Hand-over note: under-cart tugger for tape-guided lines

The customer builds warehouse trolleys and sells through dealers. They want their own low tugger AGV: it drives under a cart, hooks on from below and tows it along magnetic floor tape. It works from either end without turning round. Volume is 120 a year. Build cost should stay under 18,000 euros, with little money for tooling.

**Carts (fixed)**
- 600 mm free between the wheels, underside 350 mm above the floor.
- Two guide rails underneath, 450 mm apart inside, lower edges 300 mm above the floor.
- A central catch plate, 200 mm wide, underside at 300 mm, with a 45 mm hole for a 30 mm pin. The pin must enter by at least 30 mm.

**Work**
- Tow 2,000 kg on a level, dry concrete floor. Allow 0.5 N per kg to start and 0.2 N per kg to roll, vehicle included.
- At least 0.75 m/s on the straight; tape bends of 1 m radius.
- Carts snatch: the hitch must bear 2,600 N along the vehicle.
- Hook on or off within 5 s. If pin and hole don't line up, nothing may break.
- 6 hours between charges, moving half the time with a full load. The floor contacts, for 48 V batteries, are 15 mm high and 40 mm apart.

**Vehicle**
- At most 2.3 m long, for the charging bay, and 300 kg, for the dealers' tail lifts.
- Indoors, 5 to 40 °C.
- EN ISO 3691-4, with people detected ahead in both directions.
- A dead vehicle must be pushed away by hand, without power.
- Dealers' fitters have hand tools only, and must be able to change the batteries on site.

---

## What the carts and the floor leave

The catch plate hangs at 300 mm, so I put the deck at 280 and the lowered pin's top at 286. A 50 mm stroke brings the pin to 336: 36 mm into the catch, 34 without its chamfer.

Starting 2,000 kg plus a vehicle at the 300 kg limit takes 2,300 × 0.5 = 1,150 N. At an assumed friction of 0.6, the driven tyres must carry 1,150 / 0.6 = 1,917 N, or 195 kg. Two thirds of the heaviest vehicle allowed must therefore stand on driven wheels. That narrows the choice of layout.

## Steering 2 m of vehicle from both ends

| Layout, at 2.3 m and 300 kg | Result |
|---|---|
| Two driven wheels in the middle, castors at the ends | On a 1 m bend the nose's middle swings 524 mm outside the tape |
| One wheel at each end with a steering motor | Four motors, but only two pull: 46 N m per wheel |
| **Two-wheeled bogie at each end, free to swivel** | Nose 421 mm outside; four motors pull, 23 N m per wheel |

The bogies win. Each steers by the speed difference of its two wheels, so the swivels need neither motor nor brake. They stand 1,100 mm apart. On a 1 m bend each turns by asin(550 / 1,000) = 33°. Each bogie has a tape sensor on both sides of its axle, and the leading one steers.

## Keeping four tyres on the floor

Four wheels on a rigid frame would leave one light on an uneven floor. Each bogie therefore rocks ±4° on a 20 mm pin, and its two wheels share their load. Nothing then holds the body upright, so a sprung castor stands at each side of the middle, 175 mm from the centreline. Each carries 270 N at 30 N/mm and stops after 6 mm. With a castor's wheel trailing 25 mm inward, the body heels by at most atan(6 / 150) = 2.3°, which leaves the skirt 15 mm above the floor.

The castors take only 540 N. At an estimated 260 kg, 2,551 − 540 = 2,011 N stays on the drive wheels, for a grip of about 1,200 N.

## Drive inside a 210 mm radius

Bulkhead and end wall stand 210 mm from the swivel axis, and the tape sensors' corners sweep at 203. Motor and gearbox lie across the bogie, one set ahead of the axle and one behind.

- **Need:** 2,260 × 0.5 = 1,130 N, or 23 N m at each 160 mm wheel on average. The cart's pull shifts 1,000 N × 310 / 1,100 = 280 N from the leading bogie to the trailing one, whose wheels then need at least 28 N m.
- **Motor:** 400 W, 1.27 N m at 3,000 rpm. A 15:1 gearbox and a 2:1 chain give 32 N m after losses, and 100 rpm, which is 0.84 m/s.
- **Gearbox shaft:** the chain pulls 32 N m / 45.6 mm = 700 N, and 2,100 N at peak. The shaft's bearings allow 3,200 N.
- **Chain covers:** a bare chain could draw in a fitter's fingers, but only 7 mm lie between chain and wheel. Each cover is therefore a rim round the chain that ends 2 mm short of the wheel, which closes the rest. Only where the rim faces the wheel's hollow side do slits of up to 6.3 mm stay open. A finger would have to bend back over the rim there to touch the chain; that is to be tested. Beyond the tyre the cover has a face of its own. To tighten a chain, wheel and cover come off, with the isolator locked off first.
- **Swivel:** two 40 mm taper roller bearings, back to back, with an angle encoder on top.

## A pin that may miss its hole

A screw drive would press a blocked pin against the cart with its motor's full force. Here two springs raise the pin, and a crank only pushes it down. A pin blocked at the catch plate presses with about 90 N and waits. When it comes free, a polyurethane tube stops it.

The worm gear motor gives 3.5 N m / 28 mm = 125 N at mid-stroke. The springs pull 86 N there, and the weight of pin and block helps by 18 N. That leaves 57 N there and just under 50 N a little lower, so the vehicle must back off the catch before it unhooks. Half a turn at 50°/s takes 3.6 s.

At the 2,600 N snatch, taken at the tip, the lever above the guide is 61.5 mm. The 30 mm pin sees 160 N m / 2,640 mm³ = 61 MPa. The guide's upper end takes about 4.9 kN, against a static rating of 19 kN. Spread evenly, that rating is 8.8 MPa; a pressure that rises steadily to the guide's upper edge reaches 11 there, so it needs a longer guide or a stronger liner. Ledges, inner bulkheads and two webs carry the pull on to the rails.

Four 60 mm rollers measure 438 mm over their outsides and centre the vehicle between the cart's rails, with 6 mm a side.

## Skins and frame at 120 a year

A mould for the nose would be spread over 240 noses a year, and the cost aim leaves little for tooling. Apart from the pin's springs and the circuit boards, everything made is cut, folded, welded or machined from stock.

| Pieces | Material | Process | What it asks of the shape |
|---|---|---|---|
| Side plates, bulkheads, floors, bridges | S235, 5 to 12 mm | laser, welded | flat pieces, tapped holes |
| Rails, cross bars, door bars, jack arms | S235 bar | sawn, tapped | stock sections |
| Bumpers, skirts | S235, 5 mm | laser, press brake | straight bends |
| Decks, doors | S235, 3 mm | laser | flush screws in the decks |
| Hood, pod | DC01, 2 mm | laser, brake, TIG | facets, no double curves |
| Control and electrical plates | aluminium 5052 | laser | flat |
| Axles, swivel shafts, collar | C45 | turned | round steps |
| Wheel and swivel housings | S235 | turned | flanges with bolt circles |
| Tow pin | hardened shaft steel | turned, ground | one plain shank |
| Rocker bushes | phosphor bronze | turned | flange in one with the bush |
| Guide rollers | acetal | turned | bearings pressed in |
| Chain covers | acetal | milled | rounded pocket corners |

Motors, gearboxes, chains, wheels, castors, bearings, batteries, scanners, drives and controls are bought.

## Power, leads and sight

Four 12.8 V, 70 Ah lithium iron phosphate batteries, in series for the 48 V contacts, stand round the pin unit: 3,584 Wh, of which 70% is used. Rolling takes 452 N × 0.84 m/s = 380 W, or 540 W at an assumed efficiency of 70%. Half the time moving, plus 80 W for controls, makes 350 W, and so 7 hours. These cells mustn't be charged below 0 °C, and the site stays above 5. Two sprung shoes, 40 mm apart, hang 10 mm above the floor for charging.

Power cables run along one wall and signal leads along the other, through grommets. Six leads per bogie drop through its hollow swivel shaft. Above it they lie in a free loop between two clips, so steering bends them but doesn't twist them. The loop's tightest bend is estimated at 67 mm, and for flexing the 8 mm motor lead allows 60. The inner motor lead lies 4 mm nearer, at 63, so the first loop must be measured.

A laser scanner at each end looks out between the bumper's top at 90 mm and the nose's edge at 149.

## Building it, and getting back in

1. Weld and coat frame, bumpers, noses and bogie frames.
2. Build the bogies on the bench, raise them into the frame and bolt them from above. Then fit the castors from below.
3. Lower the pin unit onto its ledges. Add switchgear, electrical plates and leads.
4. Fit jacks, scanners, noses and bumpers, shimmed at each screw, then the rollers.
5. Strap in the batteries and close doors and decks.

To change batteries, a fitter takes off the collar, middle deck, seam angle and strap, undoes the leads and lifts the batteries straight out. The end decks slide out from under the rollers.

Under each nose a small castor hangs on an M20 screw, stowed 18 mm above the floor. A 13 mm socket winds it down by 24 mm, which lifts the drive wheels by 6 as long as body and bogies stay level. A hanging bogie may not: 4° of rocking drops a wheel by 150 × sin 4° = 10.5 mm, back onto the floor with its brake on. Before release, light springs must hold each hanging bogie level with the body, at a small cost to how evenly its tyres share their load. The body can lean a wheel down too, as its two jacks stand at opposite corners with only the sprung castors beside them, so these need a lock that keeps them from giving while it is pushed. Nor can a dead vehicle leave its cart: only the motor lowers the pin, which needs a hand release within a fitter's reach.

## Check against the brief

| Target | Verdict |
|---|---|
| Tow 2,000 kg | 1,130 N needed, about 1,200 N of grip; to be tested on the customer's floor |
| 0.75 m/s | met, 0.84 |
| 1 m bends | met at 33°, but at about 0.3 m/s, to limit how fast the flanks swing out |
| 2,600 N snatch | pin 61 MPa; guide's edge over its rating, to be changed; ledges, bulkheads and webs to be tested |
| Pin 30 mm into the catch | met, 34, until the tyres have worn by 4 mm and must be changed |
| Hook on or off in 5 s | on: met, 3.6 s; off: 1.4 s are left for backing off the catch, to be tested |
| Pin misses the hole | waits on its springs; buffer to be tested |
| Between the cart's wheels, 600 mm | met, 524 over handles and isolator knob |
| Under the cart, 350 mm | met, 329 over the roller screws, 336 with the pin up |
| Rails and catch | met: 6 mm a side; 14 mm over the collar |
| Length 2.3 m | met, 2.08 |
| Mass 300 kg | 260 estimated; to be weighed |
| 6 hours | 7 calculated; to be tested |
| Floor contacts | met: they lift the shoes by 5 mm |
| 5 to 40 °C | to be tested |
| EN ISO 3691-4 | to be tested, once the scanners' fields are worked out from the stopping distance under full load |
| Pushed by hand | not met yet: wheels lift by 6 mm, but a rocking bogie or a leaning body can set one of them back on the floor, and a hooked pin stays up without power; to be tested once all three are cured |
| Batteries changed on site | met, with hand tools |
| 18,000 euros | not costed yet, which takes quotes for all parts before release; served by swivels without motors and by parts without moulds |

Still open:
- No scanner sees the flanks. The safety controller therefore trips when a bogie stands beyond 45° or a flank would swing out too fast. The risk assessment must show that this is enough; if not, the flanks need scanners too.
- Grip leaves only about 7% in hand, so a ramp needs a lighter load. If the customer's floor gives less than assumed, 40 kg of ballast, all that the mass limit leaves, makes a friction of 0.48 enough.

Most pressing: a dead vehicle can't yet be relied on to roll away by hand. The rate of the springs that hold a hanging bogie level has to be worked out against the friction of its bushes and the pull of its leads. The lock for the sprung castors needs a hold on each bought castor that a fitter can reach. The model still lacks both, and the pin's hand release.

design.py (build123d, millimetres) builds the pieces and their assembly, and ends with product, the parts list, where each made piece names the folder of its shop programs. Its other words: bodies: what moves as one, the first standing still; joins: how the copies of a body hold; joints: a tree, each at 0 in the pose drawn; stops: copies that meet at the end of a range; couples: gears, screws, belts and cables; followers: pushed along until they touch; rolls: how it runs on the floor; springs: their two ends; cables: drawn only; order: each copy with the way it comes from, and how far; show: about six seconds of the product at work; along: threaded on before the wire is fixed; carries: the load of its use; yearly: how many are made in a year; spec: the ratings, loads, sizes and flows of such a product; drives: what moves each axis; tolerances: datums, sizes and fits that matter, by piece. Part 1 of 5:

FILE: design.py
"""Two-way tunnel tugger AGV. The near nose points to -y; the far end is the near one turned about z."""
import math
from functools import cache

from build123d import *


# ---- Body
HALF_W, DECK_Z, DECK_END, DECK_SEAM = 249, 280, 700, 305
WALL, SHEET, SEAM_GAP = 5, 3, 1
INNER, FRAME_TOP = HALF_W - WALL, DECK_Z - SHEET
GROUND, BELLY, BELLY_END = 25, 50, 350
SIDE_TIP, SIDE_KNEE = 865, 249  # the side's edge rises from its tip to the knee under the deck's end
RAIL, CROSS_BAR_W, CROSS_BAR_T, CROSS_BAR_Y = 20, 60, 12, 680
RAIL_END = CROSS_BAR_Y - CROSS_BAR_W / 2
SEAM_SCREW_X, SEAM_SCREW_OFF, END_SCREW_X = INNER - RAIL / 2, 15, 158
EYE_X, EYE_Y, EYE_HOLE = 133, 666, 12  # M10 for lifting eyes
ACCESSORY_YS, ACCESSORY_HOLE = (480, 545, 610), 10  # M8 in the rail
CART_WINDOW_Y, CART_WINDOW = 610, 22
DOOR_FROM, DOOR_TO, DOOR_LOW, DOOR_TOP, DOOR_STEP, DOOR_GAP = 70, 330, 62, 228, (105, 135), 2
DOOR_SCREW_Y, DOOR_SCREW_ZS, DOOR_BAR_W = 305, (98, 118), 25
HANDLE_Z, HANDLE_L, HANDLE_H, HANDLE_SCREWS, BAIL_W, BAIL_DROP, BAIL_D = 98, 200, 55, (176, 34), 124, 40, 8
INNER_BULKHEAD, OUTER_BULKHEAD, BAY_END = 95, 335, 760
WINDOW_X, WINDOW_Z, WINDOW = 70, 118, (90, 85)  # in the bulkheads
DUCT_X, DUCT_Z, DUCT_D, LINK_Z, LINK_D = 190, 228, 40, 232, 20  # cable holes
SEAM_LAP, SEAM_LEG, SEAM_LEG_LOW, SEAM_WING, SEAM_SCREW_XS, SEAM_SCREW_Z = 20, 320, 232, 36, (-140, 0, 140), 252  # the angle under each deck seam
GASKET = (2 * (INNER - RAIL), 25, 2)  # as squeezed
SHIM_W, SHIM_T, SHIM_UP, SHIM_DOWN = 20, 1, 10, 50  # noses and bumpers go on with this play a side, and are shimmed at each screw
BRIDGE_Z, BRIDGE_T, GUSSET_ROOM = 178, 12, 10
BRIDGE_TOP, FLOOR_TOP = BRIDGE_Z + BRIDGE_T, BELLY + WALL
BRIDGE_WINDOW_X, BRIDGE_WINDOW = 160, (70, 200)

# ---- Nose and bumper; lengths run forward from the deck's end
NOSE_T, NOSE_R, CREST_R = 2, 2, 30
NOSE_SEAM, NOSE_SLIT = 0.3, 0.8  # the folded corners keep their root gaps, which the weld fills
CREST, SHOULDER, NOSE_L, NOSE_LOW, NOSE_FALL = 35, 227, 327, 149, 16.6
POD_HALF, POD_TOP, POD_CREST, POD_CHEEK = 80, 267, 262, 16
CONTROL_PLATE_T, CONTROL_HOLE = 1.5, 22.3  # IEC 60947-5-1 panel hole
CONTROL_PLATE = [(-207, -35), (-207, -208), (-135, -254), (-91, -254), (-91, -73), (-156, -35)]
CONTROLS = {"plug": (-164, -84), "white": (-116, -115), "blue": (-116, -151), "stop": (-172, -152), "selector": (-164, -212), "start": (-114, -228)}
PLUG_COLLAR, FLUSH_COLLAR, TALL_COLLAR, LEGEND_D, LEGEND_T = 5, 8, 12, 54, 0.5
FLUSH_CAP, STOP_HEAD, START_HEAD = (22, 0.5, 23, 4, -0.5), (24, 14, 40, 30, -1.5), (24, 8, 39, 20, 3)  # neck and its height, head and its height, crown
PLUG_DISH, LAMP_EYE = (22, -1), (15, 1.5)  # diameter and crown
SERVICE_AT, SERVICE_PLATE, SERVICE_SCREWS, SERVICE_PORT = (162, -154), (58, 93), 73, (46, 58)
ANTENNA_D, ANTENNA_H, ANTENNA_STUD = 54, 46, 12
LAMP_ALONG, LAMP_Z, LAMP_TILT, LAMP, LAMP_SCREWS, LAMP_HOLE, LAMP_LEAD = 98, 174, 4.5, (132, 38, 11), 108, 12, -32
PLUG_X, PLUG_Z, PLUG_HOLE, PLUG_D = 56, 167, 19, 25
FASCIA, FASCIA_DOWN, FASCIA_T = (150, 86), 48, 1
DISPLAY_COVER, DISPLAY_COVER_DOWN, DISPLAY_COVER_T = (158, 96), 51, 2
DIGIT_XS, DIGIT_DOWN, DIGIT, BAR = (-46.5, -22, 22, 46.5), 69, (24, 34, 10), (10, 25.4, 10)
DISPLAY_BOARD, DISPLAY_DOWN, DISPLAY_POSTS, BOARD_T, STANDOFF_L = (146, 78), 52, (134, 60), 1.6, 10
NOSE_SCREW_YS, NOSE_SCREW_Z, GUSSET_EDGE = (30, 101), 172, 14
BUMPER_HALF, BUMPER_L, BUMPER_SHOULDER, BUMPER_JOINT, BUMPER_TOP, BUMPER_R = HALF_W + SHIM_T + WALL, 338, 236, 200, 90, 6
BUMPER_NOTCH, TRAY_Z, TRAY_BACK, TRAY_SCREW_AT = (54, 10), 85, 75, (234, -215)
SKIRT_TOP, SKIRT_END, SKIRT_RISE = 135, 440, ((872, 122), (840, 135))
SKIRT_SCREW_YS, SKIRT_SCREW_Z = (465, 580, 810), 75
FLOOR_LAMP_AT = (126, -275)
FLOOR_LAMP_D, FLOOR_LAMP_LEAD = 30, (100, -147)

# ---- Guide rollers
ROLLER_X, ROLLER_Y, ROLLER_D, ROLLER_Z, ROLLER_H, ROLLER_EDGE = 189, 668, 60, 297, 23, 6
ROLLER_HUB, ROLLER_DISH = (19, 3), (44, 2)  # diameter, and height or depth
POST_AF, POST_SLOT = 17, 23
POST_M, POST_STUD = 12, 14
B6002, B6205, B32008 = (15, 32, 9), (25, 52, 15), (40, 68, 19)  # ISO 15 and ISO 355: bore, outside, width

# ---- Bogie
BOGIE_Y, WHEEL_D, WHEEL_W, WHEEL_X, WHEEL_HUB = 550, 160, 50, 150, 40
AXLE_Z = WHEEL_D / 2
CHEEK_X, CHEEK_T, CHEEK_H, CHEEK_TAIL = 80, 10, 96, 55
CROSS_Y, CROSS_LOW, CROSS_NOTCH = 40, 34, (60, 96)
HOUSING_D, HOUSING_FROM, HOUSING_LIP, HOUSING_FLANGE, HOUSING_PCD = 64, 44, 3, 92, 78
SPACER_D, SPACER_L, AXLE_HEAD, CIRCLIP = 32, 16.5, 5, (55, 2, 2.15)  # DIN 472 groove, ring and groove widths
KEY, KEYWAY_DEEP, WASHER_D, WASHER_T = (50, 8, 7), 4, 40, 4  # DIN 6885 A
CHAIN_PITCH, CHAIN_ROLLER, CHAIN_LINKS, TOOTH_W = 9.525, 6.35, 48, 5.3  # ISO 606 06B-1
WHEEL_TEETH, PINION_TEETH, CHAIN_CENTRES, CHAIN_TAKE_UP, GEAR_RATIO = 30, 15, 119.4, 2, 15
SPROCKET_L, PINION_L = 20, 25
MOTOR_SQUARE, MOTOR_PILOT, MOTOR_PCD, MOTOR_SHAFT = 60, 50, 70, 14  # 60 servo flange
GEARBOX_L, GEARBOX_OUT, GEAR_SHAFT, STATOR_L, BRAKE_L, ENCODER_L = 85, 35, 16, 75, 35, 20
MOTOR_PLUG, MOTOR_PLUG_PITCH = (35, 42), 20  # behind the flange and above the axis
SWIVEL_RANGE, ROCKER_RANGE, ROCKER_Z, ROCKER_D = 90, 4, 75, 20
RUNNING, PRESS, RING_PRESS, CUP_PRESS, ACETAL_PRESS = 0.05, 0.04, 0.01, 0.06, 0.08  # play and interferences by diameter
BUSH_D, BUSH_FLANGE, ROCKER_GROOVE = 26, 34, (17, 10)
FOOT_D, FOOT_FLAT, FOOT_LOW, FOOT_TOP, SEAL = 70, 30, 36, 150, (50, 68, 8)
SHAFT_BORE, SHAFT_WINDOW_Z, SHAFT_NECK, SHAFT_TOP, NUT = 30, 112, 35, 243, (58, 12, 1.5)
LINER_BORE, LINER_L, LINER_SEAT, LINER_FLANGE = 27, 117, 20, (33, 2)  # passes the leads with their M12 plugs
SWIVEL_D, SWIVEL_LOW, SWIVEL_TOP, SWIVEL_FLANGE, SWIVEL_PCD = 84, 155, 225, 130, 108
CONE_Z, SWIVEL_WEB, SWIVEL_WEB_D, ANGLE_SENSOR_H, ANGLE_SENSOR_PCD = 166, 6, 60, 9, 76
STOP_BAR, STOP_BAR_Z, STOP_SCREW_X, DOWEL, DOWEL_Y = (144, 20, 16), 140, 11, (12, 40), -50
BUFFER, BUFFER_X, BUFFER_Y = 15, 60, 42
TAPE_SENSOR, TAPE_Y, TAPE_Z, TAPE_PLUG_X, BRACKET_W, BRACKET_SCREW_X, BRACKET_SCREW_Z = (165, 30, 25), -172, 20, -72, 120, 45, 72
BRACKET_WAIST = (60, 36)  # lets the gearbox's flange by
CHAIN_ROOM, COVER_H, COVER_WALL, COVER_FLOOR, COVER_END, COVER_GAP = (52.5, 31), 38, 2.5, 6, 42, (2, 3)  # room round both sprockets; gaps to the wheel's side and to its tread
SHAFT_WINDOW_D, STOP_THREAD, ANGLE_THREAD, GUIDE_THREAD = 32, 12, 9, 13

# ---- Cable loop of a bogie, from the swivel's axis: the leads turn with the shaft as far as a clip on its arm, and bend freely from there to a clip on the tray
ARM_TURN, ARM_W, ARM_L, ARM_T = -18, 22, 84, 8  # so turned, arm and leads leave the swivel's six screws free
ARM_SEAT, ARM_HUB, ARM_LUG, ARM_SLIT, PINCH_X = 34, 46, (32, 18), 2, -26  # its slit hub clamps the shaft's end
BUNDLE_D, BUNDLE_BEND, ARM_REACH = 20, 25, 72
BUNDLE = {"motor": (4, 3.5), "encoder": (3, -3.5), "tape": (7.7, -1.5)}  # where one drive's leads lie in it, aside and up
LOOP_APEX, LOOP_CLIP = (-130, -35), (80, -166)
LOOP_TRAY = [(-203, 90), (-203, -120), (-100, -230), (90, -230), (90, -70), (-45, -70), (-100, -15), (-100, 90)]
PILLARS, PILLAR_L, PILLAR_AF, PILLAR_THREAD = [(-193, 60), (-193, -45), (-75, -81), (75, -81)], 30, 7, 8
CLIP_W, CLIP_T, CLIP_RUBBER, CLIP_SCREW, CLIP_END = 12, 0.8, 1.5, 18, 24  # DIN 3016 P-clip

# ---- Castors
CASTOR_X, CASTOR_D, CASTOR_W, CASTOR_TRAIL, CASTOR_DROP, CASTOR_BUMP = 175, 80, 30, 25, 8, 6
CASTOR_CROWN, CASTOR_SEAT, CASTOR_TOP, CASTOR_PLATE, CASTOR_SCREWS, CASTOR_STEM = 86, 102, 171, (85, 130, 6), (60, 106), 20
SHELF_FROM, SHELF_T, WEB_Z = 124, 10, 262

# ---- Jacks: a castor under each nose is screwed down through the service port, and lifts the drive wheels 6 off the floor
JACK_AT, JACK_BAR, JACK_STOWED, JACK_TRAVEL = (172, -865), 40, 18, 24  # just behind the scanner's view
JACK_M, JACK_SHANK, JACK_RELIEF, JACK_HEX, JACK_PIN = 20, 26, (16.4, 5), (13, 9), (5, 28)  # DIN 76 undercut; the hexagon takes a 13 socket
JACK_WHEEL, JACK_TRAIL, JACK_CASTOR_H, JACK_STEM = (50, 30), 20, 65, (12, 20)

# ---- Tow pin
PIN_D, PIN_L, STROKE, COLLAR_D, COLLAR_H, COLLAR_PCD = 30, 200, 50, 76, 6, 60
SPIGOT_D, SPIGOT_L, COLLAR_BORE, WIPER = 45, 6, 32, (38, 5)  # only the wiper touches the pin
PIN_FOOT = (24, 24)  # diameter and length of its seat in the block
PIN_GUIDE, PIN_GUIDE_FLANGE, PIN_GUIDE_PILOT = (45, 64), (74, 10), 8  # LMF30 mounting sizes; the pilot sits in the plate's bore
PIN_PLATE, PIN_PLATE_EDGE, LEDGE = (148, 188, 12), 15, (25, 30, 20)  # the screws stand 1.7 holes from the plate's edges
PIN_FRAME_T, PIN_FRAME_BACK, PIN_FRAME_HALF, PIN_FRAME_OPEN, PIN_FRAME_LOW = 4, 55, 44, -30, 78
BLOCK_FROM, BLOCK_TO, BLOCK_HALF, BLOCK_H = -24, 32, 38, 25
GUIDE_X, GUIDE_D, GUIDE_SLOT, GUIDE_L, ANCHOR_L, ANCHOR_ZS, OVERRUN = 12, 8, 9.2, 30, 25, (246, 234, 222), 1
SPRING_D, SPRING_WIRE, SPRING_COILS, SPRING_FREE, SPRING_Y = 22, 2, 24, 77, 56
PIN_BUFFER, PIN_BUFFER_GIVE = (29.5, 37.5), 6  # its bore stretches over the pin; roller and slots leave it so much room beyond the stroke
CRANK_W, CRANK_T, CRANK_TIP, FOLLOWER, FOLLOWER_STUD = 22, 17, 34, (16, 11), (16, 8)  # KR16: roller, stud and its thread
CRANK_BLOCK, CRANK_BUSH, CRANK_HEAD, CRANK_NOSE, FLAT = (60, 40, 31), (20, 23, 20), (28, 9.2), (12, 16), 1  # the wrapped bush, ISO 3547, has its bore in an H7 seat
SWITCH_X, SWITCH_L, SWITCH_GAP, SWITCH_LEAD = -14, 32, 1.2, 2  # the block's edge trips each of its switches so far before the stroke's end
LOBE_R, LOBE_W, LOBE_SWITCH_X = 37, 10, 39  # the crank's lobe trips a switch within 8 degrees of each dead centre
# Worm gear motor 58 x 40, as on its data sheet
WORM_BOX_L = 58  # gearbox length
WORM_BOX_W = 40  # gearbox width
WORM_BOX_H = 33  # gearbox height
WORM_END = 18  # from the shaft to the gearbox's far end
WORM_MOTOR = 31.5  # motor diameter
WORM_MOTOR_L = 52  # motor length
WORM_SHAFT = 8  # output shaft's diameter
WORM_OUT = 15  # shaft beyond the mounting face
WORM_FLAT = 7  # shaft across its flat
WORM_FLAT_L = 12  # length of the flat
WORM_BACK = 0  # shaft beyond the other side (0 = one shaft end)
WORM_BOSS = 13  # diameter of the bush round the shaft
WORM_BOSS_H = 1  # height of that bush
WORM_HX = 48  # fixing holes, along the gearbox
WORM_HY = 30  # fixing holes, across
WORM_SCREW = 4  # fixing thread, metric coarse
WORM_DEEP = 6  # depth of the thread
WORM_HOLES = [(WORM_END - WORM_BOX_L / 2 + x * WORM_HX / 2, y * WORM_HY / 2) for x in (-1, 1) for y in (-1, 1)]

# ---- Electrics
BATTERY, TERMINAL_Y, TERMINAL_D, TERMINAL_H = (166, 198, 170), 75, 16, 22
DATA_PLUG, DATA_PLUG_Y = (12, 12, 14), 40  # the bus in and out of each battery's monitor
BOOT, BOOT_NOSE, BOOT_MOUTH, BOOT_GRIP = (24, 25), 22, (15, 15), 15.5  # it stretches over the terminal
STRAP_W, STRAP_T, STRAP_FOOT, STRAP_SCREW_X, PAD, PAD_Z, BATTERY_BUFFER_L = 25, 2, 194, 184, (260, 25, 3.5), 185, 200
STATION_X, STATION_YS, STATION_SCREWS, FOOT_T, FLOOR_HOLE = 198, (153, 282), 86, 7, (150, -319)
KNOB_D, KNOB_Z, KNOB_GRIP, SHACKLE_HOLE = 44, 100, (10, 13), 7  # the isolator's knob stands in a door of the far side
PLATE, PLATE_Y, PLATE_HOLE, MOUNTS = (436, 285), -497.5, 132, (400, 255)  # the hole lays the swivel's six screws bare
DRIVE, DRIVE_AT, DRIVE_SCREWS, BUS_AT, BUS_SCREWS = (90, 140, 28), (140, -540), (78, 128), (DUCT_X, -420), 56
CONTROLLER, CONTROLLER_Y, CONTROLLER_POSTS, CART_SENSOR_SCREWS = (160, 90), -405, (150, 80), 40
SCANNER, SCANNER_Y, SCANNER_Z, SCANNER_SCREWS, SCANNER_WALL_SCREW = (102, 98, 58), -880, 36, (70, 60), (30, 72)
SOCKET_H, SOCKET_W, SOCKET_PITCH = 14, 7.4, 3  # Micro-Fit 3.0 with its plug
CONTROLLER_SOCKETS = {"trunk": (0, 36, 8), "left drive": (-58, -36, 8), "right drive": (58, -36, 8), "nose": (-30, -36, 8),
                      "pin motor": (-60, 36, 2), "pin down": (-42, 36, 4), "pin up": (-24, 36, 4), "reader": (24, 36, 4), "auxiliary": (42, 36, 4), "battery": (60, 36, 4)}  # x, y, ways
DISPLAY_SOCKETS = {"harness": (0, 30, 8), "white": (52, 30, 4), "blue": (37, 30, 4), "selector": (22, 30, 4), "start": (52, 14, 4),
                   "left lamp": (37, 14, 4), "right lamp": (-52, 30, 4), "floor lamp": (-37, 30, 4), "pendant": (-22, 30, 4)}
STUD_PITCH, STUD_H, FUSE_H, ISOLATOR_H, CONTACTOR_H, MODULE_H, SOUNDER_H, STATION = 48, 24, 35, 70, 72, 95, 50, (54, 72)
STUD_ROOT, STUD_SEAT, LUG_PALM, LUG_BARREL, LUG_REACH, TAG_T, STUD_NUT_H = 5, 6, (16, 2.5), (10, 22), 15, 0.8, 8
BUTTON_DEEP, BUTTON_BARREL, BUTTON_COLLAR, UNDERSLUNG_LEAD = 47, 18, 29.5, (40, 26, 20)
SHOE, SHOE_X, SHOE_Z, SHOE_TRAVEL, SHOE_EAR, SHOE_SPRING = (18, 72, 26), 20, 10, 10, (3, 4), (8, 10, 24)  # floor contacts 15 high pass under the tape sensors

# ---- Fasteners
PITCH = {3: 0.5, 4: 0.7, 5: 0.8, 6: 1, 8: 1.25, 10: 1.5, 12: 1.75, 20: 2.5}
CLEAR = {3: 3.4, 4: 4.5, 5: 5.5, 6: 6.6, 8: 9, 10: 11, 12: 13}
CAP_HEAD = {3: 5.5, 4: 7, 5: 8.5, 6: 10, 8: 13, 10: 16}
HEX_KEY = {3: 2.5, 4: 3, 5: 4, 6: 5, 8: 6, 10: 8}
SMALL_KEY = {3: 2, 4: 2.5, 5: 3, 6: 4, 8: 5, 10: 6}
SINK, STANDOFF_HOLE, DRILL_POINT = 2.24, 4.2, 0.3  # ISO 10642 head by its thread; M3 standoff; point by diameter
CLINCH_HOLE, CLINCH_D = {4: 5.4, 5: 6.4}, {4: 7.9, 5: 8.7}

# ---- Sizes that follow
FALL = math.radians(NOSE_FALL)
NOSE_TIP_Z = DECK_Z - (NOSE_L - CREST) * math.tan(FALL)
POD_ROOT = CREST + (DECK_Z - POD_TOP) / math.tan(FALL)
DISPLAY_SLOPE = math.atan2(POD_TOP - NOSE_TIP_Z, NOSE_L - POD_CREST)
FACET_TURN = math.atan2(NOSE_L - SHOULDER, HALF_W - POD_HALF)
SLOPE = Plane((0, -CREST, DECK_Z), (1, 0, 0), (0, -math.sin(FALL), math.cos(FALL)))
DISPLAY = Plane((0, -POD_CREST, POD_TOP), (1, 0, 0), (0, -math.sin(DISPLAY_SLOPE), math.cos(DISPLAY_SLOPE)))
FRONT = Plane.XZ.offset(NOSE_L)
FACETS = {s: Plane((s * POD_HALF, -NOSE_L, 0), (math.cos(FACET_TURN), s * math.sin(FACET_TURN), 0), (s * math.sin(FACET_TURN), -math.cos(FACET_TURN), 0)) for s in (-1, 1)}
LAMPS = {s: FACETS[s].location * Pos(s * LAMP_ALONG, LAMP_Z) * Rot(0, 0, s * LAMP_TILT + 90 - s * 90) for s in (-1, 1)}
BAY_Y, BAY_L = (INNER_BULKHEAD + WALL + OUTER_BULKHEAD) / 2, OUTER_BULKHEAD - INNER_BULKHEAD - WALL
BATTERY_X, BATTERY_Y = BATTERY[0] / 2, INNER_BULKHEAD + WALL + PAD[2] + BATTERY[1] / 2  # clear of the end decks, so that the batteries lift straight out
BATTERY_BUFFER = (BATTERY_BUFFER_L, PAD[1], BAY_L - PAD[2] - BATTERY[1])
BEARING_X = HOUSING_FROM + HOUSING_LIP
CIRCLIP_X = BEARING_X + 2 * B6205[2] + SPACER_L
SPROCKET_X, CHEEK_OUT = CIRCLIP_X + SPACER_L, CHEEK_X + CHEEK_T
HOUSING_TO, AXLE_END = CHEEK_OUT + CHEEK_T, WHEEL_X + WHEEL_HUB / 2 - 1
KEY_X = (SPROCKET_X + AXLE_END) / 2
BUFFER_Z = STOP_BAR_Z - STOP_BAR[2] / 2 - BUFFER
CROSS_TOP = ROCKER_Z + (BUFFER_Z - ROCKER_Z) * math.cos(math.radians(ROCKER_RANGE)) - (BUFFER_X + BUFFER / 2) * math.sin(math.radians(ROCKER_RANGE))
CUP_Z, SWIVEL_FLANGE_T = CONE_Z + B32008[2], BRIDGE_Z - SWIVEL_LOW
NUT_Z = CUP_Z + SWIVEL_WEB + B32008[2]
DOWEL_X = FOOT_FLAT - DOWEL[0] / 2
PIN_PLATE_Z, PIN_LOW = FRAME_TOP - PIN_PLATE[2], DECK_Z + COLLAR_H - PIN_L
GUIDE_Z, THROW = PIN_LOW + BLOCK_H / 2, (STROKE + PIN_BUFFER_GIVE) / 2
PIN_BUFFER_L = PIN_PLATE_Z - PIN_GUIDE[1] - PIN_LOW - BLOCK_H - STROKE
CRANK_Z = PIN_LOW + BLOCK_H + FOLLOWER[0] / 2 + THROW
CRANK_X = BLOCK_TO + 1
LEDGE_X, LEDGE_Y = PIN_PLATE[0] / 2 - PIN_PLATE_EDGE, PIN_PLATE[1] / 2 - PIN_PLATE_EDGE
SPRING_L = ANCHOR_ZS[0] - GUIDE_Z + GUIDE_D
PLATE_TOP = BRIDGE_TOP + BUFFER + SHEET
CONTROLLER_Z = PLATE_TOP - SHEET + STANDOFF_L
ARM_X, ARM_Z, LOOP_TRAY_Z, CLIP_Z = (ARM_HUB - ARM_W) / 2, SHAFT_TOP - ARM_T, PLATE_TOP + PILLAR_L, BUNDLE_D / 2 + CLIP_RUBBER + CLIP_T
JACK_FOOT, JACK_SHOULDER, JACK_PIN_Z = JACK_STOWED + JACK_CASTOR_H, BRIDGE_TOP - JACK_BAR, BRIDGE_TOP + JACK_TRAVEL + JACK_PIN[0] / 2
JACK_TOP, JACK_REACH = JACK_PIN_Z + JACK_PIN[0], -JACK_AT[1] - BAY_END - WALL
ON_BASE, HANGING = (Align.CENTER, Align.CENTER, Align.MIN), (Align.CENTER, Align.CENTER, Align.MAX)
FLIP, ENDS = Rot(180, 0, 0), {"front": Location(), "rear": Rot(0, 0, 180)}


# ---- Patterns
def grid(across, along):
    """The four corners of a centred rectangle."""
    return [(x * across / 2, y * along / 2) for x in (-1, 1) for y in (-1, 1)]


def pair(x, y=0):
    return [(-x, y), (x, y)]


def ring(circle, count, start=0):
    return [(circle / 2 * math.cos(a), circle / 2 * math.sin(a)) for a in (math.radians(start + k * 360 / count) for k in range(count))]


def shifted(points, x, y):
    return [(u + x, v + y) for u, v in points]


def mirrored(half):
    """A whole outline from its right half."""
    return [*half, *((-x, y) for x, y in reversed(half))]


def at(points, z=0):
    return [Pos(x, y, z) for x, y in points]


def facing(origin, normal, x=None):
    return Plane(origin=origin, x_dir=x, z_dir=normal).location


END_DECK_SCREWS = pair(SEAM_SCREW_X, -DECK_SEAM - SEAM_SCREW_OFF) + pair(END_SCREW_X, -CROSS_BAR_Y)
MIDDLE_DECK_SCREWS = grid(2 * SEAM_SCREW_X, 2 * (DECK_SEAM - SEAM_SCREW_OFF))
RAIL_SCREW_YS = [s * (DECK_SEAM + k * SEAM_SCREW_OFF) for s in (-1, 1) for k in (-1, 1)]
SIDE_NOSE_SCREWS = [p for y in NOSE_SCREW_YS for p in pair(DECK_END + y, NOSE_SCREW_Z)]
SIDE_SKIRT_SCREWS = [p for y in SKIRT_SCREW_YS for p in pair(y, SKIRT_SCREW_Z)]
SIDE_HANDLE_SCREWS = shifted(grid(*HANDLE_SCREWS), 0, HANDLE_Z)
FLOOR_STATION_SCREWS = [p for y in STATION_YS for p in shifted(grid(2 * STATION_X, STATION_SCREWS), 0, BAY_Y - y)]
UNDERSLUNG_SCREWS = pair(STATION_SCREWS / 2)
BRIDGE_MOUNTS = shifted(grid(*MOUNTS), 0, PLATE_Y + BOGIE_Y)
SWIVEL_SCREWS, DOWELS, ANGLE_SCREWS = ring(SWIVEL_PCD, 6, 30), pair(DOWEL_X, DOWEL_Y), ring(ANGLE_SENSOR_PCD, 3, 90)
HOUSING_SCREWS, MOTOR_SCREWS = ring(HOUSING_PCD, 4, 45), ring(MOTOR_PCD, 4, 45)
GEARBOX_SCREWS = ring(MOTOR_PCD, 4)  # all four lie clear of chain and wheel
COVER_SCREWS = [(x, s * y) for x, y in ((-47, 40), (CHAIN_CENTRES + 20, 34.6)) for s in (-1, 1)]
SEAM_SCREWS, TRAY_SCREWS = [(x, SEAM_SCREW_Z) for x in SEAM_SCREW_XS], pair(*TRAY_SCREW_AT)
COLLAR_SCREWS, PIN_GUIDE_SCREWS, LEDGE_SCREWS = ring(COLLAR_PCD, 4), ring(COLLAR_PCD, 4, 45), grid(2 * LEDGE_X, 2 * LEDGE_Y)
DRIVE_FEET = [p for x, y in pair(*DRIVE_AT) for p in shifted(grid(*DRIVE_SCREWS), x, y)]
BUS_FEET = {s: [(s * BUS_AT[0], BUS_AT[1] + k * BUS_SCREWS / 2) for k in (-1, 1)] for s in (-1, 1)}
CART_SENSOR_FEET = pair(CART_SENSOR_SCREWS / 2)
ARM_CLIP, TRAY_CLIP = (place * Rot(0, 0, -90) for place in (Pos(ARM_X, ARM_REACH, ARM_T), Pos(*LOOP_CLIP, SHEET)))
FLOOR_LAMP_SCREWS = pair(FLOOR_LAMP_D / 2 + 6)
SERVICE_HOLES = [(0, s * SERVICE_SCREWS / 2) for s in (-1, 1)]


# ---- Features; each works on the part being built, and holes run along -z of their places
def bore(d, depth, places):
    with Locations(*places):
        Cylinder(d / 2, depth, align=HANGING, mode=Mode.SUBTRACT)


def boss(d, height, places):
    with Locations(*places):
        Cylinder(d / 2, height, align=ON_BASE)


def block(size, places, mode=Mode.ADD):
    with Locations(*places):
        Box(*size, align=ON_BASE, mode=mode)


def countersunk(m, depth, places):
    with Locations(*places):
        CounterSinkHole(CLEAR[m] / 2, SINK * m / 2, depth, 90)


def drilled(d, depth, places):
    """A blind hole that ends in the drill's point."""
    bore(d, depth, places)
    with Locations(*(p * Pos(0, 0, -depth) for p in places)):
        Cone(0, d / 2, DRILL_POINT * d, align=HANGING, mode=Mode.SUBTRACT)


def core(m):
    """The tap drill for a coarse thread."""
    return round(m - PITCH[m] + 0.01, 1)


def tapped(m, depth, places):
    """A blind thread, drilled three pitches deeper."""
    drilled(core(m), depth + 3 * PITCH[m], places)
    bore(m, depth, places)


def hexagon(across, height, place, mode=Mode.ADD):
    with BuildSketch(place) as section:
        RegularPolygon(across / 2, 6, major_radius=False)
    extrude(section.sketch, height, mode=mode)


def turned(*corners, mode=Mode.ADD):
    """Revolves a half section of (diameter, z) or (diameter, z, chamfer) corners about z."""
    spots, points = [Vector(c[0] / 2, c[1]) for c in corners], []
    for k, corner in enumerate(corners):
        neighbours = (spots[k - 1], spots[(k + 1) % len(spots)])
        points += [spots[k] + (n - spots[k]).normalized() * corner[2] for n in neighbours] if len(corner) > 2 else [spots[k]]
    with BuildSketch(Plane.XZ) as section:
        Polygon(*points, align=None)
    revolve(section.sketch, Axis.Z, mode=mode)


def tube(inside, outside, low, high):
    turned((inside, low), (outside, low), (outside, high), (inside, high))


def crown(d, rise, z):
    """A dome on the level face at z, or a dish in it."""
    with BuildSketch(Plane.XZ) as section:
        with BuildLine():
            TangentArc((0, z + rise), (d / 2, z), tangent=(1, 0))
            Polyline((d / 2, z), (0, z), (0, z + rise))
        make_face()
    revolve(section.sketch, Axis.Z, mode=Mode.ADD if rise > 0 else Mode.SUBTRACT)


def inner_corner(before, corner, after, first, second):
    """Where two sides meet when each is moved to its left."""
    a, b = (Vector(corner) - Vector(before)).normalized(), (Vector(after) - Vector(corner)).normalized()
    return Vector(corner) + (b * first - a * second) / a.cross(b).Z


def inset(corners, setbacks):
    """An anticlockwise outline with each side moved in by its setback."""
    return [inner_corner(corners[k - 1], c, corners[(k + 1) % len(corners)], setbacks[k - 1], setbacks[k]) for k, c in enumerate(corners)]


def bent_strip(plane, line, thick, radius, width):
    """Sheet bent along a line of corners in the plane, lying on its left, and centred on the plane."""
    line = [Vector(p) for p in line]
    left = [inner_corner(*three, thick, thick) for three in zip(line, line[1:], line[2:])]
    ends = [p + Vector(0, 0, 1).cross((b - a).normalized()) * thick for p, a, b in ((line[0], *line[:2]), (line[-1], *line[-2:]))]
    with BuildSketch(plane) as section:
        Polygon(*line, ends[1], *reversed(left), ends[0], align=None)
        for before, corner, after, inner in zip(line, line[1:], line[2:], left):
            turns_left = (corner - before).cross(after - corner).Z > 0
            for point, r in ((corner, radius + thick * turns_left), (inner, radius + thick * (not turns_left))):
                fillet(section.vertices().sort_by_distance(point)[0], r)
    extrude(section.sketch, width / 2, both=True)


def setback(angle, radius=NOSE_R):
    return (radius + NOSE_T) * math.tan(math.radians(angle) / 2)


def fold(face, a, b, angle, radius=NOSE_R, relief=1):
    """Bends the nose's sheet inward along the edge a to b of an outer face; gives the flange's outer face."""
    a, b = face.from_local_coords(a), face.from_local_coords(b)
    along = (b - a).normalized()
    axis = Axis(a - face.z_dir * (radius + NOSE_T), along)
    with BuildSketch(Plane(a + along * relief, along, along.cross(face.z_dir))) as edge:
        Rectangle((b - a).length - 2 * relief, NOSE_T, align=(Align.MIN, Align.MAX))
    revolve(edge.sketch, axis, angle)
    normal = face.z_dir.rotate(Axis((0, 0, 0), along), angle)
    return Plane(axis.position + normal * (radius + NOSE_T), along, normal)


def flange(face, corners, next_bend=None):
    """The flat of a flange from its corners in space, beginning where its bend ends."""
    with BuildSketch(face) as flat:
        Polygon(*((p.X, p.Y) for p in (face.to_local_coords(Vector(c)) for c in corners)), align=None)
        Rectangle(8 * HALF_W, next_bend or 4 * HALF_W, align=(Align.CENTER, Align.MAX), mode=Mode.INTERSECT)
    extrude(flat.sketch, NOSE_T, -face.z_dir)


def slope_z(ahead):
    return DECK_Z - (ahead - CREST) * math.tan(FALL)


def down_slope(ahead):
    return -(ahead - CREST) / math.cos(FALL)


def door_outline(side):
    step_y, step_z = DOOR_STEP
    return [(side * y, z) for y, z in ((step_y, DOOR_LOW), (DOOR_TO, DOOR_LOW), (DOOR_TO, DOOR_TOP), (DOOR_FROM, DOOR_TOP), (DOOR_FROM, step_z), (step_y, step_z))]


# ---- Welded frame
def make_side_plate():
    with BuildPart() as plate:
        with BuildSketch():
            Polygon(*mirrored([(OUTER_BULKHEAD + WALL, BELLY), (BELLY_END, GROUND), (SIDE_TIP, GROUND), (SIDE_TIP, NOSE_LOW), (DECK_END, SIDE_KNEE), (DECK_END, FRAME_TOP)]), align=None)
            for side in (-1, 1):
                Polygon(*door_outline(side)[::side], align=None, mode=Mode.SUBTRACT)
        extrude(amount=WALL)
        bore(ACCESSORY_HOLE, WALL, at([(y, FRAME_TOP - RAIL / 2) for y in ACCESSORY_YS], WALL))
        bore(5, WALL, at(SIDE_SKIRT_SCREWS + SIDE_HANDLE_SCREWS, WALL))
        countersunk(5, WALL, at(SIDE_NOSE_SCREWS, WALL))
    return plate.part


RAIL_TOP_HOLES, RAIL_THREAD = [Pos(0, y, RAIL / 2) for y in RAIL_SCREW_YS], 11
RAIL_SIDE_HOLES = [facing((RAIL / 2, y, 0), (1, 0, 0)) for y in ACCESSORY_YS]


def make_rail():
    with BuildPart() as rail:
        Box(RAIL, 2 * RAIL_END, RAIL)
        tapped(4, RAIL_THREAD, RAIL_TOP_HOLES)
        bore(8, RAIL, RAIL_SIDE_HOLES)
    return rail.part


CROSS_BAR_HOLES = {POST_M: pair(ROLLER_X, CROSS_BAR_Y - ROLLER_Y), 10: pair(EYE_X, CROSS_BAR_Y - EYE_Y), 4: pair(END_SCREW_X)}


def make_cross_bar():
    with BuildPart() as bar:
        Box(2 * INNER, CROSS_BAR_W, CROSS_BAR_T, align=HANGING)
        for m, points in CROSS_BAR_HOLES.items():
            bore(m, CROSS_BAR_T, at(points))
    return bar.part


def make_bulkhead():
    with BuildPart() as bulkhead:
        with BuildSketch():
            Polygon(*mirrored([(INNER, BELLY), (INNER, FRAME_TOP - RAIL), (INNER - RAIL, FRAME_TOP - RAIL), (INNER - RAIL, FRAME_TOP)]), align=None)
            with Locations(*pair(WINDOW_X, WINDOW_Z)):
                RectangleRounded(*WINDOW, 15, mode=Mode.SUBTRACT)
        extrude(amount=WALL)
        bore(DUCT_D, WALL, at(pair(DUCT_X, DUCT_Z), WALL))
        bore(LINK_D, WALL, at(pair(BATTERY_X, LINK_Z), WALL))
        bore(6, WALL, at(SEAM_SCREWS, WALL))
    return bulkhead.part


def make_battery_floor():
    with BuildPart() as floor:
        Box(2 * INNER, BAY_L, WALL, align=ON_BASE)
        bore(5, WALL, at(FLOOR_STATION_SCREWS + pair(STRAP_SCREW_X), WALL))
        bore(4, WALL, at(UNDERSLUNG_SCREWS, WALL))
        bore(LINK_D, WALL, [Pos(FLOOR_HOLE[0], FLOOR_HOLE[1] + BAY_Y, WALL)])
    return floor.part


def make_bridge():
    back, notch, front = BOGIE_Y - OUTER_BULKHEAD - WALL, BOGIE_Y - DECK_END - GUSSET_ROOM, BOGIE_Y - BAY_END - WALL
    with BuildPart() as bridge:
        with BuildSketch():
            Polygon(*mirrored([(INNER - GUSSET_ROOM, front), (INNER - GUSSET_ROOM, notch), (INNER, notch), (INNER, back)]), align=None)
            with Locations(*pair(BRIDGE_WINDOW_X, PLATE_Y + BOGIE_Y)):
                RectangleRounded(*BRIDGE_WINDOW, 25, mode=Mode.SUBTRACT)
        extrude(amount=BRIDGE_T)
        bore(SWIVEL_D + 0.5, BRIDGE_T, [Pos(0, 0, BRIDGE_T)])
        bore(CLEAR[10], BRIDGE_T, at(SWIVEL_SCREWS, BRIDGE_T))
        bore(4, BRIDGE_T, at(BRIDGE_MOUNTS, BRIDGE_T))
    return bridge.part


def make_end_wall():
    with BuildPart() as wall:
        with BuildSketch():
            Polygon(*mirrored([(INNER, GROUND), (INNER, NOSE_LOW), (INNER - GUSSET_ROOM, NOSE_LOW), (INNER - GUSSET_ROOM, BRIDGE_Z)]), align=None)
        extrude(amount=WALL)
        bore(5, WALL, at(pair(*SCANNER_WALL_SCREW), WALL))
    return wall.part


def make_castor_shelf():
    with BuildPart() as shelf:
        block((INNER - SHELF_FROM, 2 * INNER_BULKHEAD, SHELF_T), [Pos((INNER + SHELF_FROM) / 2 - CASTOR_X, 0)])
        bore(2 * CASTOR_STEM, SHELF_T, [Pos(0, 0, SHELF_T)])
        bore(8, SHELF_T, at(grid(*CASTOR_SCREWS), SHELF_T))
    return shelf.part


def make_tow_web():
    """Takes the pin's pull from the inner bulkheads to the rail."""
    with BuildPart() as web:
        Box(INNER - RAIL - SHELF_FROM, 2 * INNER_BULKHEAD, WALL, align=(Align.MIN, Align.CENTER, Align.MIN))
    return web.part


def make_pin_ledge():
    """One under each corner of the pin plate; the pin unit is lowered between them."""
    with BuildPart() as ledge:
        block(LEDGE, [Pos(0, INNER_BULKHEAD - LEDGE_Y - LEDGE[1] / 2, -LEDGE[2])])
        bore(8, LEDGE[2], [Pos()])
    return ledge.part


def make_jack_arm():
    with BuildPart() as arm:
        block((JACK_BAR, JACK_REACH + JACK_BAR / 2, JACK_BAR), [Pos(0, (JACK_REACH - JACK_BAR / 2) / 2, -JACK_BAR)])
        bore(JACK_M, JACK_BAR, [Pos()])
    return arm.part


DOOR_BAR_L = FRAME_TOP - RAIL - FLOOR_TOP


def make_door_bar():
    with BuildPart() as bar:
        Box(DOOR_BAR_W, DOOR_BAR_L, WALL, align=(Align.CENTER, Align.MIN, Align.MAX))
        bore(5, WALL, [Pos(0, z - FLOOR_TOP) for z in DOOR_SCREW_ZS])
    return bar.part


# ---- Covers
def end_deck(window):
    with BuildPart() as deck:
        with BuildSketch():
            with Locations((0, -DECK_END)):
                RectangleRounded(2 * HALF_W, DECK_END - DECK_SEAM - SEAM_GAP / 2, 1, align=(Align.CENTER, Align.MIN))
            with Locations(*pair(ROLLER_X, -DECK_END)):  # it slides out past the roller posts
                SlotCenterToCenter(2 * (DECK_END - ROLLER_Y), POST_SLOT, rotation=90, mode=Mode.SUBTRACT)
        extrude(amount=SHEET)
        bore(EYE_HOLE, SHEET, at(pair(EYE_X, -EYE_Y), SHEET))
        countersunk(4, SHEET, at(END_DECK_SCREWS, SHEET))
        if window:
            bore(CART_WINDOW, SHEET, [Pos(0, -CART_WINDOW_Y, SHEET)])
            bore(4, SHEET, at(shifted(CART_SENSOR_FEET, 0, -CART_WINDOW_Y), SHEET))  # for the sensor's flush studs
    return deck.part


def make_front_deck():
    return end_deck(window=False)


def make_rear_deck():
    return end_deck(window=True)


def make_middle_deck():
    with BuildPart() as deck:
        with BuildSketch():
            RectangleRounded(2 * HALF_W, 2 * DECK_SEAM - SEAM_GAP, 1)
        extrude(amount=SHEET)
        bore(SPIGOT_D + 2, SHEET, [Pos(0, 0, SHEET)])
        bore(8, SHEET, at(COLLAR_SCREWS, SHEET))  # wide, so that the pin plate places the collar
        countersunk(4, SHEET, at(MIDDLE_DECK_SCREWS, SHEET))
    return deck.part


SEAM_TOP = FRAME_TOP - GASKET[2]


def make_seam_angle():
    """Bears both decks' edges and their gasket; it unscrews to let the batteries out"""
    edge = SEAM_LAP - DECK_SEAM
    with BuildPart() as angle:
        bent_strip(Plane.YZ, [(edge, SEAM_TOP), (-OUTER_BULKHEAD, SEAM_TOP), (-OUTER_BULKHEAD, SEAM_LEG_LOW)], WALL, WALL, SEAM_LEG)
        block((GASKET[0] - 2, SEAM_WING, WALL), [Pos(0, edge - SEAM_WING / 2, SEAM_TOP - WALL)])
        bore(CLEAR[6], WALL, [Plane.XZ.offset(OUTER_BULKHEAD).location * p for p in at(SEAM_SCREWS)])
    return angle.part


def side_door(knob):
    with BuildPart() as door:
        with BuildSketch() as outline:
            Polygon(*inset(door_outline(1), [DOOR_GAP] * 6), align=None)
            fillet(outline.vertices(), 2)
        extrude(amount=SHEET)
        bore(CLEAR[5], SHEET, [Pos(DOOR_SCREW_Y, z, SHEET) for z in DOOR_SCREW_ZS])
        if knob:
            bore(KNOB_D + 2, SHEET, [Pos(STATION_YS[0], KNOB_Z, SHEET)])
    return door.part


def make_door():
    return side_door(knob=False)


def make_isolator_door():
    return side_door(knob=True)


def make_shim():
    """Its slot slips over the loosened screw"""
    with BuildPart() as shim:
        with BuildSketch():
            with Locations((0, (SHIM_UP - SHIM_DOWN) / 2)):
                RectangleRounded(SHIM_W, SHIM_UP + SHIM_DOWN, 2)
            with Locations((0, SHIM_UP)):
                SlotCenterToCenter(2 * SHIM_UP, CLEAR[5], rotation=90, mode=Mode.SUBTRACT)
        extrude(amount=SHIM_T)
    return shim.part


# ---- Bumper
BUMPER_LINE = [(-BUMPER_HALF, -BUMPER_JOINT), (-BUMPER_HALF, -BUMPER_SHOULDER), (-POD_HALF, -BUMPER_L), (POD_HALF, -BUMPER_L), (BUMPER_HALF, -BUMPER_SHOULDER), (BUMPER_HALF, -BUMPER_JOINT)]


def make_bumper_band():
    with BuildPart() as band:
        bent_strip(Plane.XY.offset((GROUND + BUMPER_TOP) / 2), BUMPER_LINE, WALL, BUMPER_R, BUMPER_TOP - GROUND)
        with BuildSketch(Plane.XZ.offset(BUMPER_L)):
            with Locations((0, GROUND)):
                RectangleRounded(BUMPER_NOTCH[0], 2 * BUMPER_NOTCH[1], 3)
        extrude(amount=-WALL, mode=Mode.SUBTRACT)
    return band.part


def skirt(side):
    joint = DECK_END + BUMPER_JOINT
    outline = [(SKIRT_END, GROUND), (joint, GROUND), (joint, BUMPER_TOP), *SKIRT_RISE, (SKIRT_END, SKIRT_TOP)]
    with BuildPart() as plate:
        with BuildSketch():
            Polygon(*[(-side * y, z) for y, z in outline][::-side], align=None)
        extrude(amount=WALL)
        countersunk(5, WALL, [Pos(-side * y, SKIRT_SCREW_Z, WALL) for y in SKIRT_SCREW_YS])
    return plate.part


def make_right_skirt():
    return skirt(1)


def make_left_skirt():
    return skirt(-1)


def make_bumper_tray():
    front = [(p.X, p.Y) for p in inset(BUMPER_LINE, [WALL, *[WALL + 0.2] * 3, WALL, 0])[3:5]]
    between_sides = DECK_END - SIDE_TIP - 2
    with BuildPart() as tray:
        with BuildSketch() as outline:
            Polygon(*mirrored([*front, (BUMPER_HALF - WALL, between_sides), (INNER - 1, between_sides), (INNER - 1, -TRAY_BACK)]), align=None)
            fillet(outline.vertices().sort_by(Axis.Y)[:4], BUMPER_R + 2)
            with Locations((0, SCANNER_Y + DECK_END - SCANNER[1] / 2 - 5)):
                RectangleRounded(SCANNER[0] + 10, NOSE_L, 8, align=(Align.CENTER, Align.MIN), mode=Mode.SUBTRACT)
            with Locations(FLOOR_LAMP_LEAD):
                Circle(LAMP_HOLE / 2, mode=Mode.SUBTRACT)
            with Locations((JACK_AT[0], -TRAY_BACK)):
                SlotCenterToCenter(-2 * (JACK_AT[1] + DECK_END + TRAY_BACK), JACK_SHANK + 6, rotation=90, mode=Mode.SUBTRACT)
        extrude(amount=SHEET)
        bore(3, SHEET, at(shifted(FLOOR_LAMP_SCREWS, *FLOOR_LAMP_AT), SHEET))
        bore(5, SHEET, at(TRAY_SCREWS, SHEET))  # the bumper hangs by them for coating; screws then close them
    return tray.part


# ---- Nose; its corner seams are TIG welded and dressed
def make_hood():
    notch = POD_HALF
    facet_angle = SLOPE.z_dir.get_angle(FACETS[1].z_dir)
    tip = down_slope(NOSE_L)
    sharp = mirrored([(notch, down_slope(POD_ROOT)), (notch, tip), (HALF_W, down_slope(SHOULDER)), (HALF_W, 0)])
    base = inset(sharp, [0, setback(facet_angle), setback(90), setback(NOSE_FALL, CREST_R), setback(90), setback(facet_angle), 0, 0])
    facet_l = math.hypot(HALF_W - POD_HALF, NOSE_L - SHOULDER)
    seam = NOSE_T * math.tan(math.pi / 4 - FACET_TURN / 2) + NOSE_SEAM / 2  # facet and cheek meet at their inner corners
    under_strip = DECK_Z - NOSE_T - NOSE_SLIT
    with BuildPart() as hood:
        with BuildSketch(SLOPE):
            Polygon(*base, align=None)
        extrude(amount=-NOSE_T)
        strip = fold(SLOPE, base[3], base[4], NOSE_FALL, CREST_R)
        flange(strip, [(x, y, DECK_Z) for x, y in mirrored([(HALF_W, -CREST), (HALF_W, -SEAM_GAP)])])
        for side, facet_edge, cheek_edge in ((1, base[1:3], base[2:4]), (-1, base[5:7], base[4:6])):
            facet = fold(SLOPE, *facet_edge, facet_angle)
            flange(facet, [FACETS[side].from_local_coords((side * u, z)) for u in (1.6, facet_l - seam) for z in (NOSE_LOW, DECK_Z)[::1 if u < 2 else -1]])
            cheek = fold(SLOPE, *cheek_edge, 90)
            flange(cheek, [(side * HALF_W, -y, z) for y, z in ((SEAM_GAP, under_strip), (SEAM_GAP, SIDE_KNEE + SEAM_GAP / 2), (SIDE_TIP - DECK_END + SEAM_GAP, NOSE_LOW + SEAM_GAP / 2),
                                                                (SHOULDER - seam, NOSE_LOW), (SHOULDER - seam, under_strip))])
            bore(LAMP_HOLE, NOSE_T, [LAMPS[side] * Pos(LAMP_LEAD, 0)])
            bore(CLINCH_HOLE[4], NOSE_T, [LAMPS[side] * p for p in at(pair(LAMP_SCREWS / 2))])
        bore(CONTROL_HOLE, NOSE_T, [SLOPE.location * p for p in at(CONTROLS.values())])
        bore(CLINCH_HOLE[4], NOSE_T, [SLOPE.location * p for p in at(shifted(SERVICE_HOLES, *SERVICE_AT))])
        with BuildSketch(SLOPE):
            with Locations(SERVICE_AT):
                RectangleRounded(*SERVICE_PORT, 5)
        extrude(amount=-NOSE_T, mode=Mode.SUBTRACT)
    return hood.part

def make_pod():
    top, tilt = Plane.XY.offset(POD_TOP), math.degrees(DISPLAY_SLOPE)
    base = inset(mirrored([(POD_HALF, -POD_CREST), (POD_HALF, -POD_ROOT - NOSE_SEAM)]), [setback(90), 0, setback(90), setback(tilt)])
    face_l = math.hypot(NOSE_L - POD_CREST, POD_TOP - NOSE_TIP_Z)
    flat_l = face_l - setback(tilt) - setback(90 - tilt)
    behind = [DISPLAY.from_local_coords((0, -down, -NOSE_T - NOSE_SLIT)) for down in (6, face_l - 3)]
    cheek_outline = [(-POD_ROOT - NOSE_SEAM, POD_TOP), (-POD_ROOT - NOSE_SEAM, POD_TOP - POD_CHEEK), (behind[1].Y, NOSE_TIP_Z - POD_CHEEK / 2),
                     (behind[1].Y, behind[1].Z), (behind[0].Y, behind[0].Z), (base[0].Y + 1, POD_TOP - setback(90) - 0.5), (base[0].Y + 1, POD_TOP)]
    with BuildPart() as pod:
        with BuildSketch(top):
            Polygon(*base, align=None)
        extrude(amount=-NOSE_T)
        face = fold(top, base[3], base[0], tilt)
        flange(face, [DISPLAY.from_local_coords(p) for p in mirrored([(POD_HALF, -face_l), (POD_HALF, 0)])], flat_l)
        left, right = (face.to_local_coords(DISPLAY.from_local_coords((x, 0))).X for x in (-POD_HALF, POD_HALF))
        chin = fold(face, (left, -flat_l), (right, -flat_l), 90 - tilt, relief=0)
        flange(chin, [(x, -NOSE_L, z) for x, z in mirrored([(POD_HALF, NOSE_LOW), (POD_HALF, POD_TOP)])])
        for side, edge in ((1, base[0:2]), (-1, base[2:4])):
            flange(fold(top, *edge, 90), [(side * POD_HALF, y, z) for y, z in cheek_outline])
        with BuildSketch(DISPLAY):
            with Locations((0, -DIGIT_DOWN)):
                RectangleRounded(2 * DIGIT_XS[-1] + DIGIT[0] + 3, DIGIT[1] + 3, 1)
        extrude(amount=-NOSE_T, mode=Mode.SUBTRACT)
        bore(STANDOFF_HOLE, NOSE_T, [DISPLAY.location * p for p in at(shifted(grid(*DISPLAY_POSTS), 0, -DISPLAY_DOWN))])
        bore(PLUG_HOLE, NOSE_T, [FRONT.location * p for p in at(pair(PLUG_X, PLUG_Z))])
    return pod.part


def make_nose_gusset():
    back, front, low = NOSE_SCREW_YS[0] - GUSSET_EDGE, NOSE_SCREW_YS[1] + GUSSET_EDGE, NOSE_SCREW_Z - GUSSET_EDGE
    under = [(-y, slope_z(y) - NOSE_T / math.cos(FALL)) for y in (CREST + 10, front)]
    with BuildPart() as gusset:
        with BuildSketch():
            Polygon((-front, low), (-back, low), (-back, SIDE_KNEE), *under, align=None)
        extrude(amount=WALL)
        bore(5, WALL, [Pos(-y, NOSE_SCREW_Z, WALL) for y in NOSE_SCREW_YS])
    return gusset.part


def make_control_plate():
    with BuildPart() as plate:
        with BuildSketch() as outline:
            Polygon(*CONTROL_PLATE, align=None)
            fillet(outline.vertices(), 2)
        extrude(amount=CONTROL_PLATE_T)
        bore(CONTROL_HOLE, CONTROL_PLATE_T, at(CONTROLS.values(), CONTROL_PLATE_T))
    return plate.part


def port_cover(stud):
    with BuildPart() as plate:
        with BuildSketch():
            RectangleRounded(*SERVICE_PLATE, 2)
        extrude(amount=SHEET)
        countersunk(4, SHEET, at(SERVICE_HOLES, SHEET))
        if stud:
            bore(CLEAR[stud], SHEET, [Pos(0, 0, SHEET)])
    return plate.part


def make_service_plate():
    return port_cover(None)


def make_antenna_plate():
    return port_cover(ANTENNA_STUD)


def make_fascia():
    """Its windows are a little smaller than the digits, which close them from behind."""
    with BuildPart() as fascia:
        with BuildSketch():
            RectangleRounded(*FASCIA, 1)
            with Locations(*pair(sum(DIGIT_XS[2:]) / 2, FASCIA_DOWN - DIGIT_DOWN)):
                Rectangle(DIGIT_XS[3] - DIGIT_XS[2] + DIGIT[0] - 1, DIGIT[1] - 1, mode=Mode.SUBTRACT)
            with Locations((0, FASCIA_DOWN - DIGIT_DOWN)):
                Rectangle(BAR[0] - 4, BAR[1] - 1, mode=Mode.SUBTRACT)
        extrude(amount=FASCIA_T)
    return fascia.part


def make_display_cover():
    with BuildPart() as cover:
        with BuildSketch():
            RectangleRounded(*DISPLAY_COVER, 1)
        extrude(amount=DISPLAY_COVER_T)
    return cover.part


def circuit_board(size, posts):
    with BuildPart() as board:
        Box(*size, BOARD_T, align=ON_BASE)
        bore(3.2, BOARD_T, at(grid(*posts), BOARD_T))
    return board.part


def make_display_board():
    return circuit_board(DISPLAY_BOARD, DISPLAY_POSTS)


def make_controller_board():
    return circuit_board(CONTROLLER, CONTROLLER_POSTS)


# ---- Guide rollers
POST_SHOULDER, POST_TOP, POST_THREAD = ROLLER_Z - FRAME_TOP, ROLLER_Z - FRAME_TOP + ROLLER_H + ROLLER_HUB[1] + 0.5, 15
POST_RELIEF = (9.4, 2.7)  # undercut of the M12 stud


def make_roller_post():
    with BuildPart() as post:
        hexagon(POST_AF, POST_SHOULDER, Plane.XY)
        turned((0, -POST_STUD), (POST_M, -POST_STUD, 1.2), (POST_M, -POST_RELIEF[1]), (POST_RELIEF[0], -POST_RELIEF[1]), (POST_RELIEF[0], 0), (0, 0))
        turned((0, POST_SHOULDER), (B6002[0] + RING_PRESS, POST_SHOULDER), (B6002[0] + RING_PRESS, POST_TOP, 0.5), (0, POST_TOP))
        tapped(10, POST_THREAD, [Pos(0, 0, POST_TOP)])
    return post.part


def make_guide_roller():
    seat, bore_d = 2 * B6002[2], B6002[1] - ACETAL_PRESS
    with BuildPart() as roller:
        turned((bore_d, 0, 0.5), (ROLLER_D, 0), (ROLLER_D, ROLLER_H), (B6002[0] + 1, ROLLER_H), (B6002[0] + 1, seat + 1), (B6002[1] - 6, seat + 1), (B6002[1] - 6, seat), (bore_d, seat))
        fillet(roller.edges().filter_by(GeomType.CIRCLE).group_by(SortBy.RADIUS)[-1], ROLLER_EDGE)
        bore(*ROLLER_DISH, [Pos(0, 0, ROLLER_H)])
        tube(B6002[0] + 1, ROLLER_HUB[0], ROLLER_H - ROLLER_DISH[1], ROLLER_H + ROLLER_HUB[1])
    return roller.part


# ---- Bogie; the drive side's pieces have the axle as z, with z = 0 in the bogie's middle
def make_cheek():
    with BuildPart() as cheek:
        with BuildSketch() as outline:
            with Locations((-CHEEK_TAIL, 0)):
                Rectangle(CHEEK_TAIL + CHAIN_CENTRES, CHEEK_H, align=(Align.MIN, Align.CENTER))
            fillet(outline.vertices().sort_by(Axis.X)[:2], 6)
            with Locations((CHAIN_CENTRES, 0)):
                Circle(CHEEK_H / 2)
                SlotCenterToCenter(2 * CHAIN_TAKE_UP, MOTOR_PILOT + 0.2, mode=Mode.SUBTRACT)
                with Locations(*GEARBOX_SCREWS):
                    SlotCenterToCenter(2 * CHAIN_TAKE_UP, CLEAR[5], mode=Mode.SUBTRACT)
        extrude(amount=CHEEK_T)
        bore(HOUSING_D, CHEEK_T, [Pos(0, 0, CHEEK_T)])
        bore(6, CHEEK_T, at(HOUSING_SCREWS, CHEEK_T))
        bore(5, CHEEK_T, at(COVER_SCREWS, CHEEK_T))
    return cheek.part


def make_chain_cover():
    """Its rim ends just short of the wheel, which closes the rest; beyond the tyre it has a face."""
    (big, small), t, (beside, around) = CHAIN_ROOM, math.tan(math.pi / 8), COVER_GAP
    outline = [(CHAIN_CENTRES + small + COVER_WALL, COVER_END), (big * t, big + COVER_WALL), (-big - COVER_WALL, big + COVER_WALL)]
    room = [(CHAIN_CENTRES + small, small * t), (CHAIN_CENTRES + small * t, small), (big * t, big), (-big * t, big), (-big, big * t)]
    rim_h = WHEEL_X - WHEEL_W / 2 - beside - CHEEK_OUT
    with BuildPart() as cover:
        for half, height, mode in ((outline, COVER_H, Mode.ADD), (room, COVER_H - COVER_WALL, Mode.SUBTRACT)):
            with BuildSketch() as section:
                Polygon(*half, *((x, -y) for x, y in reversed(half)), align=None)
                fillet(section.vertices(), 8)
            extrude(amount=height, mode=mode)
        bore(WHEEL_D + 2 * around, COVER_H - rim_h, [Pos(0, 0, COVER_H)])
        bore(10, COVER_H - COVER_FLOOR, at(COVER_SCREWS, COVER_H))
        bore(CLEAR[5], COVER_FLOOR, at(COVER_SCREWS, COVER_FLOOR))
        bore(16, 6, at(shifted(GEARBOX_SCREWS, CHAIN_CENTRES, 0), 6))  # over the gearbox bolts' heads
    return cover.part


def make_cross_plate():
    with BuildPart() as plate:
        with BuildSketch():
            with Locations((0, CROSS_LOW)):
                Rectangle(2 * CHEEK_X, CROSS_TOP - CROSS_LOW, align=(Align.CENTER, Align.MIN))
            with Locations((0, CROSS_NOTCH[1])):
                RectangleRounded(CROSS_NOTCH[0], CHEEK_H, 8, align=(Align.CENTER, Align.MIN), mode=Mode.SUBTRACT)
        extrude(amount=CHEEK_T)
        bore(BUSH_D, CHEEK_T, [Pos(0, ROCKER_Z, CHEEK_T)])
        bore(6, CHEEK_T, at(pair(BRACKET_SCREW_X, BRACKET_SCREW_Z), CHEEK_T))
    return plate.part


BUSH_FLANGE_T, ROCKER_L = CROSS_Y - FOOT_FLAT - 0.4, 2 * (CROSS_Y + CHEEK_T) - 1
